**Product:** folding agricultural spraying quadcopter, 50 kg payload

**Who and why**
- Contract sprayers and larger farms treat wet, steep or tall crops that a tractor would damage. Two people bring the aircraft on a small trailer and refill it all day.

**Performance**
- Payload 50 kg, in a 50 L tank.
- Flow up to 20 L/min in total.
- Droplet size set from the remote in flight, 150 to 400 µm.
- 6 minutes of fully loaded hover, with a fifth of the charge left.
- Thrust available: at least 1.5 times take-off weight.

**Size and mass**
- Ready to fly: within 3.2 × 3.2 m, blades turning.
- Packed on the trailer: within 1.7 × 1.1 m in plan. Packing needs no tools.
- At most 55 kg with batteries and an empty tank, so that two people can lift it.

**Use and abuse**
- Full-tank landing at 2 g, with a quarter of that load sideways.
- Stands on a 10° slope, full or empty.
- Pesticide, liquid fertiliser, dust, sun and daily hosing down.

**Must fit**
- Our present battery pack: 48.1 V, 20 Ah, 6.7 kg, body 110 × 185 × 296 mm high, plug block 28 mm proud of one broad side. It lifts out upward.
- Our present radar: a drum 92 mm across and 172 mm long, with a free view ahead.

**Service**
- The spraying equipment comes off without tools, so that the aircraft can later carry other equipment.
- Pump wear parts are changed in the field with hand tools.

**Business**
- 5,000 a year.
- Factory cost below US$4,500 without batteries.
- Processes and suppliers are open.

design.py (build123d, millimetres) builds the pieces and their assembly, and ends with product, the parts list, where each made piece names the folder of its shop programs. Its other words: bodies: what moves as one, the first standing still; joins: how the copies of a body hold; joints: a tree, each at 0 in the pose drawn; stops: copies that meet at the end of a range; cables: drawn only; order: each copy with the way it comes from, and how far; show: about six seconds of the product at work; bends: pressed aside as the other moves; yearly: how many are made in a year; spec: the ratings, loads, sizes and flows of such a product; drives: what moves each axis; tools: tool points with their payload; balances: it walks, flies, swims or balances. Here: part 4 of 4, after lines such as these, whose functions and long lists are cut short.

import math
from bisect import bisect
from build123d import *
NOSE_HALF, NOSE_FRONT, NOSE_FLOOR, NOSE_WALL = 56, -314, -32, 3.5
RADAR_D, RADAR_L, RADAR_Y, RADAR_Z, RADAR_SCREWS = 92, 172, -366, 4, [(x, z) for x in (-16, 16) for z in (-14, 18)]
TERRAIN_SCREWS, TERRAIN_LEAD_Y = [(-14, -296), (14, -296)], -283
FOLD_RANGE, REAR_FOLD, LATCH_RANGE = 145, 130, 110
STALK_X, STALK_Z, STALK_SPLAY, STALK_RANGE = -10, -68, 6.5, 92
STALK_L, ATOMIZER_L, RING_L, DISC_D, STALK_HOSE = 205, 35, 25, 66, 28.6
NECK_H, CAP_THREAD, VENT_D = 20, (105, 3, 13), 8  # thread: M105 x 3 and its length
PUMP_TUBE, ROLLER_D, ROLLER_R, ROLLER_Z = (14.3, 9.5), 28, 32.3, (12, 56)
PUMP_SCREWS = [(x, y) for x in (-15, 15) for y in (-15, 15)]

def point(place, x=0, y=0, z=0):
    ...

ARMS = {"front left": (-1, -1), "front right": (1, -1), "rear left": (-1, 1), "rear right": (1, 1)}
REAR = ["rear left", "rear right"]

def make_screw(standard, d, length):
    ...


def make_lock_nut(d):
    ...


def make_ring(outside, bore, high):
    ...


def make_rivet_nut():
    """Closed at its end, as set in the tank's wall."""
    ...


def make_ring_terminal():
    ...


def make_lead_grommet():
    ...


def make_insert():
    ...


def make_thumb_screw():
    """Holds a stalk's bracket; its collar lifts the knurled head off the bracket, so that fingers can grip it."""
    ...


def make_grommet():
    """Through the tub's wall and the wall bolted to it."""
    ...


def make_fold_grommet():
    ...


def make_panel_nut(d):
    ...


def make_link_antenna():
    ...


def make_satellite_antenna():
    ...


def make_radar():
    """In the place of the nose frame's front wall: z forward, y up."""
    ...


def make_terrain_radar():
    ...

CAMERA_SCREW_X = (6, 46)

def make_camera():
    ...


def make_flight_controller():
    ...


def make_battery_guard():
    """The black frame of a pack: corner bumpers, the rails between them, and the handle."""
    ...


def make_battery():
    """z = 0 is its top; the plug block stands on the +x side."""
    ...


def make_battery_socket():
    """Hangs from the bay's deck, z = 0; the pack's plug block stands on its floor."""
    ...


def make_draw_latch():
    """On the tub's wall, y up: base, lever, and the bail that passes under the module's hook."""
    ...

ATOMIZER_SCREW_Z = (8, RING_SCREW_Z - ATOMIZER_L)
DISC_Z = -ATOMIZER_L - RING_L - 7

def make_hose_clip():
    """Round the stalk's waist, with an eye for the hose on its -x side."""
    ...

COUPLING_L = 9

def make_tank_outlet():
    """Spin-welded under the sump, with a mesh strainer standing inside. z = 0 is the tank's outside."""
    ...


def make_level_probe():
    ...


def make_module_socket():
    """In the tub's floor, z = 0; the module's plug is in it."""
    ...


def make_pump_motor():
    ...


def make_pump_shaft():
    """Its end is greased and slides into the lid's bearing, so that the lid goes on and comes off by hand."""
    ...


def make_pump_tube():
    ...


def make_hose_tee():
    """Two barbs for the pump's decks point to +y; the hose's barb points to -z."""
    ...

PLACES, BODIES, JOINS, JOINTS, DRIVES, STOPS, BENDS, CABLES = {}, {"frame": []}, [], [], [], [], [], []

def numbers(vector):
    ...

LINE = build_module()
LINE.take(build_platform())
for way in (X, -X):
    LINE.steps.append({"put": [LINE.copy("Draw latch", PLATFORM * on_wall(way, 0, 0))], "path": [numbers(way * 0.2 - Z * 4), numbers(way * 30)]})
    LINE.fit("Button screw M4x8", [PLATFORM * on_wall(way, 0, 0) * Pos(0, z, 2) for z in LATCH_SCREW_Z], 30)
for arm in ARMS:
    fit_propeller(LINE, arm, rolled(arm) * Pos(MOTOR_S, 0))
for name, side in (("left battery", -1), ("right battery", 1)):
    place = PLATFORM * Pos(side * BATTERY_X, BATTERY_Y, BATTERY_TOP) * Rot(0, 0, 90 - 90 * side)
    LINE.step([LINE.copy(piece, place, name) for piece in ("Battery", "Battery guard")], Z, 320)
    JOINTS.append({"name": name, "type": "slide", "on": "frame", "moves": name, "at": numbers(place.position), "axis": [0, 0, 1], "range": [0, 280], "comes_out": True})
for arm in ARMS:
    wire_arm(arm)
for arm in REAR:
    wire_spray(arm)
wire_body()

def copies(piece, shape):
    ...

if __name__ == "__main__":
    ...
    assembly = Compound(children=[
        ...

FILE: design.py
        *copies("Hose clip", make_hose_clip()),  # Hose clip
        *copies("Hose tee", make_hose_tee()),  # Hose tee
        *copies("Pump tube", make_pump_tube()),  # Pump tube
        *copies("Pump motor", make_pump_motor()),  # Pump motor
        *copies("Pump shaft", make_pump_shaft()),  # Pump shaft
        *copies("Pump bearing outer", make_ring(22, 12.6, 7)),  # Pump bearing outer
        *copies("Pump bearing inner", make_ring(12.5, 8, 7)),  # Pump bearing inner
        *copies("Tank outlet", make_tank_outlet()),  # Tank outlet
        *copies("Level probe", make_level_probe()),  # Level probe
        *copies("Rivet nut M6", make_rivet_nut()),  # Rivet nut M6
        *copies("Draw latch", make_draw_latch()),  # Draw latch
        *copies("Battery", make_battery()),  # Battery
        *copies("Battery guard", make_battery_guard()),  # Battery guard
        *copies("Battery socket", make_battery_socket()),  # Battery socket
        *copies("Ring terminal", make_ring_terminal()),  # Ring terminal
        *copies("Grommet", make_grommet()),  # Grommet
        *copies("Fold grommet", make_fold_grommet()),  # Fold grommet
        *copies("Lead grommet", make_lead_grommet()),  # Lead grommet
        *copies("Insert", make_insert()),  # Insert
        *copies("Thumb screw", make_thumb_screw()),  # Thumb screw
        *copies("Module socket", make_module_socket()),  # Module socket
        *copies("Socket nut", make_panel_nut(18)),  # Socket nut
        *copies("Flight controller", make_flight_controller()),  # Flight controller
        *copies("Radar", make_radar()),  # Radar
        *copies("Terrain radar", make_terrain_radar()),  # Terrain radar
        *copies("Camera", make_camera()),  # Camera
        *copies("Link antenna", make_link_antenna()),  # Link antenna
        *copies("Satellite antenna", make_satellite_antenna()),  # Satellite antenna
        *copies("Button screw M5x16", make_screw("ISO7380", 5, 16)),  # Button screw M5x16
        *copies("Tapping screw 4.2x16", make_screw("TAPPING", 4.2, 16)),  # Tapping screw 4.2x16
        *copies("Button screw M6x16", make_screw("ISO7380", 6, 16)),  # Button screw M6x16
        *copies("Screw M5x30", make_screw("ISO4762", 5, 30)),  # Screw M5x30
        *copies("Button screw M5x25", make_screw("ISO7380", 5, 25)),  # Button screw M5x25
        *copies("Lock nut M5", make_lock_nut(5)),  # Lock nut M5
        *copies("Screw M4x12", make_screw("ISO4762", 4, 12)),  # Screw M4x12
        *copies("Button screw M4x10", make_screw("ISO7380", 4, 10)),  # Button screw M4x10
        *copies("Tapping screw 3.5x13", make_screw("TAPPING", 3.5, 13)),  # Tapping screw 3.5x13
        *copies("Lock nut M6", make_lock_nut(6)),  # Lock nut M6
        *copies("Tapping screw 4.8x19", make_screw("TAPPING", 4.8, 19)),  # Tapping screw 4.8x19
        *copies("Wave washer M5", make_ring(10, 5.3, 0.5)),  # Wave washer M5
        *copies("Button screw M5x8", make_screw("ISO7380", 5, 8)),  # Button screw M5x8
        *copies("Button screw M4x8", make_screw("ISO7380", 4, 8)),  # Button screw M4x8
        *copies("Screw M6x70", make_screw("ISO4762", 6, 70)),  # Screw M6x70
        *copies("Tapping screw 4.2x19", make_screw("TAPPING", 4.2, 19)),  # Tapping screw 4.2x19
        *copies("Tapping screw 4.2x45", make_screw("TAPPING", 4.2, 45)),  # Tapping screw 4.2x45
        *copies("Screw M8x16", make_screw("ISO4762", 8, 16)),  # Screw M8x16
        *copies("Button screw M6x20", make_screw("ISO7380", 6, 20)),  # Button screw M6x20
        *copies("Button screw M3x6", make_screw("ISO7380", 3, 6)),  # Button screw M3x6
        *copies("Tapping screw 2.9x19", make_screw("TAPPING", 2.9, 19)),  # Tapping screw 2.9x19
        *copies("Button screw M6x12", make_screw("ISO7380", 6, 12)),  # Button screw M6x12
        *copies("Button screw M5x22", make_screw("ISO7380", 5, 22)),  # Button screw M5x22
        *copies("Button screw M3x8", make_screw("ISO7380", 3, 8)),  # Button screw M3x8
        *copies("Button screw M3x10", make_screw("ISO7380", 3, 10)),  # Button screw M3x10
        *copies("Button screw M6x35", make_screw("ISO7380", 6, 35)),  # Button screw M6x35
        *copies("Button screw M5x12", make_screw("ISO7380", 5, 12)),  # Button screw M5x12
        *copies("Screw M6x16", make_screw("ISO4762", 6, 16)),  # Screw M6x16
        *copies("Tapping screw 4.2x13", make_screw("TAPPING", 4.2, 13)),  # Tapping screw 4.2x13
        *copies("Screw M5x16", make_screw("ISO4762", 5, 16)),  # Screw M5x16
        *copies("Wave washer M16", make_ring(30, 17, 0.5)),  # Wave washer M16
        *copies("Button screw M8x40", make_screw("ISO7380", 8, 40)),  # Button screw M8x40
        *copies("Lock nut M8", make_lock_nut(8)),  # Lock nut M8
        *copies("Button screw M6x55", make_screw("ISO7380", 6, 55)),  # Button screw M6x55
    ])


def made(folder, material, finish, **more):
    return {"folder": folder, "material": material, "finish": finish, **more}


def unit(name, finish, grams, material=None, **more):
    return {"bought": name, "finish": finish, "grams": grams, **({"material": material} if material else {}), **more}


def thread(d, pitch, start, end, male=False):
    return {"male": male, "d": d, "pitch": pitch, "from": list(start), "to": list(end)}


CASTING, NYLON, STEEL = "aluminium A380", "PA6-GF30", "stainless steel 304"
BLACK, BLACK_PLASTIC = "#1d1d1f paint", "#1f1f21 plastic"
ROTOR_MOTOR = "frameless outrunner motor 136 x 27, 78 rpm/V, 48 V 4100 W"
ATOMIZER_MOTOR = "sealed brushless atomizer motor with driver, 48 V 360 W 16000 rpm"
PUMP_MOTOR = "brushless planetary gear motor 10:1 with driver and Hall sensors, 48 V 120 W"
PACK = "B13960S smart battery pack in its hard case, 13S lithium polymer 48.1 V 20 Ah, with switch, fuse, protection circuit and thermistor"
STANDARDS = {"Screw": "ISO4762", "Button screw": "ISO7380", "Tapping screw": "TAPPING", "Lock nut": "ISO7040", "Wave washer": "DIN137"}

PIECES = {  # the plastics that stand in the sun are UV-stabilised grades
    "Frame tub": made("frame_tub", CASTING, BLACK),
    "Frame deck": made("frame_deck", CASTING, BLACK),
    "Socket cap": made("socket_cap", CASTING, BLACK),
    "Side cover": made("side_cover", "PC-ABS", BLACK_PLASTIC),
    "Top cover": made("top_cover", "PC-ABS", "#2a2a2c plastic"),
    "Handle": made("handle", NYLON, BLACK_PLASTIC),
    "Guard loop": made("guard_loop", "aluminium 6061-T6", "#c4161a paint"),
    "Hub board": made("hub_board", "FR4", "green"),  # both boards are potted after wiring, so that their covers need no gaskets
    "Bus bar": made("bus_bar", "copper", "tin"),
    "Nose frame": made("nose_frame", NYLON, BLACK_PLASTIC),
    "Nose cover": made("nose_cover", "PC-ABS", "#ee2222 plastic"),
    "Battery bay": made("battery_bay", "PA6-GF30 V0", BLACK_PLASTIC),
    "Inner tube": made("inner_tube", "aluminium 6061-T6", BLACK),
    "Arm collar": made("arm_collar", NYLON, BLACK_PLASTIC),
    "Hinge fork": made("hinge_fork", CASTING, BLACK),
    "Hinge knuckle": made("hinge_knuckle", CASTING, BLACK),
    "Hinge pin": made("hinge_pin", "stainless steel 420", "stainless steel"),
    "Latch lever": made("latch_lever", CASTING, "#b81418 paint"),
    "Latch buffer": made("latch_buffer", "rubber EPDM", "black rubber"),
    "Left mount": made("left_mount", NYLON, BLACK_PLASTIC),
    "Right mount": made("right_mount", NYLON, BLACK_PLASTIC),
    "Controller case": made("esc_case", CASTING, BLACK),
    "Controller board": made("esc_board", "FR4", "green"),
    "Arm lamp": made("arm_lamp", "PC", "white plastic"),
    "Bumper": made("bumper", "PA6", "#b81418 plastic"),
    "Motor base": made("motor_base", CASTING, BLACK),
    "Motor bell": made("motor_bell", CASTING, BLACK),
    "Motor shaft": made("motor_shaft", "stainless steel 303", "stainless steel"),
    "Bearing spacer": made("bearing_spacer", "aluminium 6061-T6", "aluminium"),
    "Hub fork": made("hub_fork", CASTING, BLACK),
    "Upper clamp": made("upper_clamp", CASTING, BLACK),
    "Lower clamp": made("lower_clamp", CASTING, BLACK),
    "Teeter pad": made("teeter_pad", "rubber EPDM", "black rubber"),
    "Teeter sleeve": made("teeter_sleeve", "stainless steel 303", "stainless steel"),
    "Blade bush": made("blade_bush", "stainless steel 303", "stainless steel"),
    "CCW blade": made("ccw_blade", NYLON, "#3a3a3c plastic"),
    "CW blade": made("cw_blade", NYLON, "#3a3a3c plastic"),
    "Stalk bracket": made("stalk_bracket", NYLON, BLACK_PLASTIC),
    "Stalk": made("stalk", NYLON, BLACK_PLASTIC),
    "Feed ring": made("feed_ring", "acetal (POM)", BLACK_PLASTIC),
    "Spray disc": made("spray_disc", "acetal (POM)", BLACK_PLASTIC),
    "Module frame": made("module_frame", CASTING, BLACK),
    "Leg": made("leg", "aluminium 6063-T6", "#141415 paint"),
    "Leg clamp": made("leg_clamp", CASTING, BLACK),
    "Cone ring": made("cone_ring", "rubber EPDM", "black rubber"),
    "Tank": made("tank", "HDPE", "#e4e4e4 plastic"),
    "Filler cap": made("filler_cap", "PP", "#2e2e30 plastic"),
    "Cap seal": made("cap_seal", "rubber EPDM", "black rubber"),
    "Pump bracket": made("pump_bracket", "aluminium 5052-H32", BLACK),
    "Pump housing": made("pump_housing", NYLON, BLACK_PLASTIC),
    "Pump lid": made("pump_lid", NYLON, BLACK_PLASTIC),
    "Roller carrier": made("roller_carrier", NYLON, BLACK_PLASTIC),
    "Pump roller": made("pump_roller", "acetal (POM)", "white plastic"),
    "Carbon tube": unit("woven carbon fibre tube 50.8 x 2, cut and drilled", "#232325 plastic", 228, "carbon fibre"),
    "Stator": unit(ROTOR_MOTOR, "copper", 900),
    "Magnet ring": unit(ROTOR_MOTOR, "#111112 paint", 400),
    "Motor bearing outer": {"bought": "BEARING 6002"},
    "Motor bearing inner": {"bought": "BEARING 6002"},

    "Circlip": unit("circlip DIN 472 32 x 1.2", "stainless steel", 2, "stainless spring steel 301", flexible=True),
    "Retainer washer": unit("flat washer 8.4 x 20 x 2", "stainless steel", 4, STEEL),
    "Large washer M6": unit("washer DIN 9021 M6", "stainless steel", 3, STEEL),
    "Hinge bush": unit("flanged PTFE-lined plain bearing 10 x 12 x 9", "stainless steel", 3, STEEL),
    "Teeter bush": unit("flanged PTFE-lined plain bearing 8 x 10 x 5.5", "stainless steel", 1.7, STEEL),
    "Blade washer": unit("acetal thrust washer 16 x 40 x 1", "black plastic", 1.3, "acetal (POM)"),
    "Friction washer": unit("friction washer 6.6 x 28 x 1", "dark grey plastic", 0.8, "phenolic laminate"),
    "Cross pin": {"bought": "ISO2338 8x70"},
    "Catch pin": {"bought": "ISO2338 5x20"},
    "Stop pin": unit("grooved pin ISO 8740 5 x 16", "stainless steel", 2.4, STEEL),
    "Disc spring": unit("disc spring DIN 2093 18 x 6.2 x 0.8, 1000 N", "stainless steel", 1.4, "stainless spring steel 301"),
    "Roller pin": {"bought": "ISO2338 6x50"},
    "Thermal pad": unit("thermal gap pad 84 x 42 x 4", "grey rubber", 30, "silicone"),
    "Atomizer motor": unit(ATOMIZER_MOTOR, "#111112 paint", 230, threads=[thread(3, 0.5, (0, k * y, z), (0, k * 7, z)) for k in (1, -1) for y, z in zip((17, 15), ATOMIZER_SCREW_Z)]),
    "Atomizer shaft": unit(ATOMIZER_MOTOR, "stainless steel", 9, threads=[thread(5, 0.8, (0, 0, DISC_Z - 3), (0, 0, DISC_Z - 11), True)]),
    "Feed seal": {"bought": "ORING 27x1.5", "material": "rubber FKM"},
    "Hose elbow": unit("weld-in hose elbow, 10 mm barb", "black plastic", 4, "acetal (POM)"),
    "Hose coupling": unit("bulkhead quick coupling M16 x 1 with shut-off valve and seal, 10 mm elbow barb", "black plastic", 10, "acetal (POM)", threads=[thread(16, 1, (0, 0, 0), (0, 0, -COUPLING_L), True)]),
    "Coupling nut": unit("panel nut M16 x 1", "black plastic", 1, "acetal (POM)", threads=[thread(16, 1, (0, 0, 0), (0, 0, 4))]),
    "Coupling plug": unit("quick coupling plug, 10 mm elbow barb", "black plastic", 4, "acetal (POM)"),
    "Tube clamp": unit("ear clamp 14.5 x 7", "stainless steel", 2, STEEL),
    "Hose ferrule": unit("crimp ferrule for a 13 mm hose", "stainless steel", 3, STEEL, set=True),
    "Filler neck": unit("spin-weld tank neck M105 x 3", "#e4e4e4 plastic", 30, "HDPE", threads=[thread(*CAP_THREAD[:2], (0, 0, NECK_H - 5), (0, 0, 2), True)]),
    "Vent valve": unit("snap-in duckbill valve for an 8 mm hole, 6 mm bore", "black rubber", 0.6, "rubber FKM"),
    "Tank pad": unit("self-adhesive rubber strip 22 x 3, 90 long", "black rubber", 8, "rubber EPDM"),
    "Hose clip": unit("snap-on hose clip for a 32 mm tube", "black plastic", 3, "acetal (POM)", flexible=True),
    "Hose tee": unit("hose manifold, two 10 mm barbs to one", "black plastic", 7, "acetal (POM)"),
    "Pump tube": unit("peristaltic pump tube 9.5 x 14.3", "#d8c8a0 rubber", 28, "TPE", tube=PUMP_TUBE[0]),
    "Pump motor": unit(PUMP_MOTOR, "#111112 paint", 480, threads=[thread(5, 0.8, (*at, 0), (*at, -12)) for at in PUMP_SCREWS]),
    "Pump shaft": unit(PUMP_MOTOR, "stainless steel", 40),
    "Pump bearing outer": {"bought": "BEARING 608"},
    "Pump bearing inner": {"bought": "BEARING 608"},
    "Tank outlet": unit("spin-weld tank outlet with strainer, 10 mm barb", "white plastic", 12, "HDPE"),
    "Level probe": unit("float level sensor 310 mm, 12 V 0.1 W, barbed stem for a 19 mm grommet", "black plastic", 90, "PP"),
    "Rivet nut M6": unit("closed-end blind rivet nut M6 with under-head seal", "stainless steel", 6, STEEL, threads=[thread(6, 1, (0, 0, 1.5), (0, 0, -18))], set=True),
    "Draw latch": unit("adjustable over-centre draw latch with wire bail and safety catch, 3 kN", "blackened steel", 85, STEEL),
    "Battery": unit(PACK, "#8e8e90 plastic", 6580),
    "Battery guard": unit(PACK, BLACK_PLASTIC, 120),
    "Battery socket": unit("blade battery connector socket, 2 poles 200 A and CAN", "black plastic", 130),
    "Ring terminal": unit("crimp ring terminal 10 to 16 mm2, M5", "tin", 6, "copper"),
    "Grommet": unit("rubber grommet for a 25 mm hole", "black rubber", 3, "rubber EPDM"),
    "Fold grommet": unit("rubber grommet for a 35 mm hole", "black rubber", 4, "rubber EPDM"),
    "Lead grommet": unit("rubber grommet for an 8 mm hole", "black rubber", 0.3, "rubber EPDM"),
    "Insert": {"bought": "INSERT M5x6"},
    "Thumb screw": unit("knurled thumb screw M5 x 25, 20 mm head", "stainless steel", 18, STEEL, threads=[thread(5, 0.8, (0, 0, -2), (0, 0, -25), True)]),
    "Module socket": unit("sealed circular connector, 8 poles 15 A, socket M18 x 1 with plug", "black plastic", 35, threads=[thread(18, 1, (0, 0, 0), (0, 0, 10), True)]),
    "Socket nut": unit("panel nut M18 x 1", "nickel", 5, "brass C360", threads=[thread(18, 1, (0, 0, 0), (0, 0, 4))]),
    "Flight controller": unit("SuperX 4 Pro flight controller with damped IMU, barometer, RTK receiver and radio, 12 V 15 W", "dark grey paint", 380),
    "Radar": unit("4D imaging radar module, 12 V 10 W", "#2c2c2e plastic", 480, threads=[thread(4, 0.7, (*at, 0), (*at, 10)) for at in RADAR_SCREWS]),
    "Terrain radar": unit("terrain radar module with downward camera, 12 V 4 W", "#161617 plastic", 170,
                          threads=[thread(4, 0.7, (*at, NOSE_FLOOR), (*at, NOSE_FLOOR - 10)) for at in TERRAIN_SCREWS] + [thread(4, 0.7, (x, -350, -82), (x, -350, -72)) for x in CAMERA_SCREW_X]),
    "Camera": unit("pilot view camera module on its bracket, 12 V 2 W", "#1c1c1e plastic", 70),
    "Link antenna": unit("2.4 and 5.8 GHz link antenna, flange mount", BLACK_PLASTIC, 35),
    "Satellite antenna": unit("RTK satellite patch antenna 44 mm", "#2a2a2c plastic", 20, "ABS"),
}
for piece in PLACES:  # screws in tapped holes carry a thread-locking patch
    kind, _, size = piece.rpartition(" ")
    if kind in STANDARDS:
        PIECES[piece] = {"bought": f"{STANDARDS[kind]} {size}", "finish": "stainless steel"}

ROTORS = [f"{arm} rotor" for arm in ARMS]
PARKED = {f"{arm} stalk": STALK_RANGE for arm in REAR}  # ready to fold: stalks up, latches open, blades side by side
for arm in ARMS:
    PARKED |= {f"{arm} latch": 60, f"{arm} rotor": 25 if arm in REAR else -30, f"{arm} blade A": 90, f"{arm} blade B": -90}


def folds(front, rear):
    """The front arms fold back first, and the rear arms close over them."""
    return {f"{arm} fold": rear if arm in REAR else front for arm in ARMS}


product = {
    "name": "Folding 50 kg spray quadcopter",
    "yearly": 5000,
    "pieces": PIECES,
    "bodies": BODIES,
    "joins": JOINS,
    "joints": JOINTS,
    "stops": STOPS,
    "bends": BENDS,
    "drives": DRIVES,
    "tools": [{"on": "Tank-1", "at": [0, -40, 280], "payload_kg": 50}],
    "balances": True,
    # Rails
    #   48.1 V, 250 A in loaded hover: two packs in parallel, each behind its own switch, fuse and protection circuit -> sockets -> 16 mm2 leads -> bus bars
    #   48.1 V, 63 A an arm in loaded hover, 85 A rated, 200 A for seconds: bus bars -> red and black 10 mm2 silicone leads in each arm -> speed controller
    #   48.1 V, 7.5 A each: hub fuses F1, F2 -> four-core lead in each rear arm -> atomizer motor with its driver
    #   48.1 V, 5 A: hub fuse F3 -> module socket -> four-core lead -> each pump motor with its driver and Hall sensors
    #   12 V, 2.7 A: hub fuse F4 and step-down converter -> nose cable -> flight controller -> radar, terrain radar, camera; level probe through the module socket
    #   12 V and 3.3 V on each speed controller: its own converter, for gate drivers, processor and arm lamp
    # Drives and inputs
    #   rotor motors: sensorless, no brake or encoder; three-phase bridge on the speed controller -> three short 6 mm2 phase leads in the propeller's wash
    #   speed controllers, atomizers, pumps and packs: CAN bus from the flight controller through the hub board
    #   level probe: input of the flight controller through the hub board; link and satellite antennas: coaxial leads to the flight controller
    # Stop: the remote's motor cut disarms all drivers over CAN, and the switch on each pack cuts its rail
    "cables": CABLES,
    "order": LINE.steps,
    "show": [
        {"move": PARKED, "seconds": 0.6},
        {"move": folds(FOLD_RANGE, 60), "seconds": 0.7},
        {"move": folds(FOLD_RANGE, REAR_FOLD), "seconds": 0.4},
        {"move": folds(FOLD_RANGE, 60), "seconds": 0.4},
        {"move": folds(0, 0), "seconds": 0.7},
        {"move": dict.fromkeys(PARKED, 0), "seconds": 0.6},
        {"move": {rotor: 1440 for rotor in ROTORS} | {f"{arm} atomizer": 2880 for arm in REAR} | {"left pump": 720, "right pump": 720}, "seconds": 3, "steady": True},
    ],
    "spec": {
        "grams": 46000,
        "volts": 48.1,
        "flows": [{"of": "water", "bar": 0.05, "in": numbers(point(elbow, 0, 25, 9)), "out": numbers(point(ring, 0, 4.2, 1.5 - RING_L))} for elbow, ring in zip(PLACES["Hose elbow"], PLACES["Feed ring"])],
        "loads": [{"on": "Motor base-1", "newtons": 540, "way": [0, 0, 1]}, {"on": "Tank-1", "newtons": 490, "way": [0, 0, -1]}],
    },
}
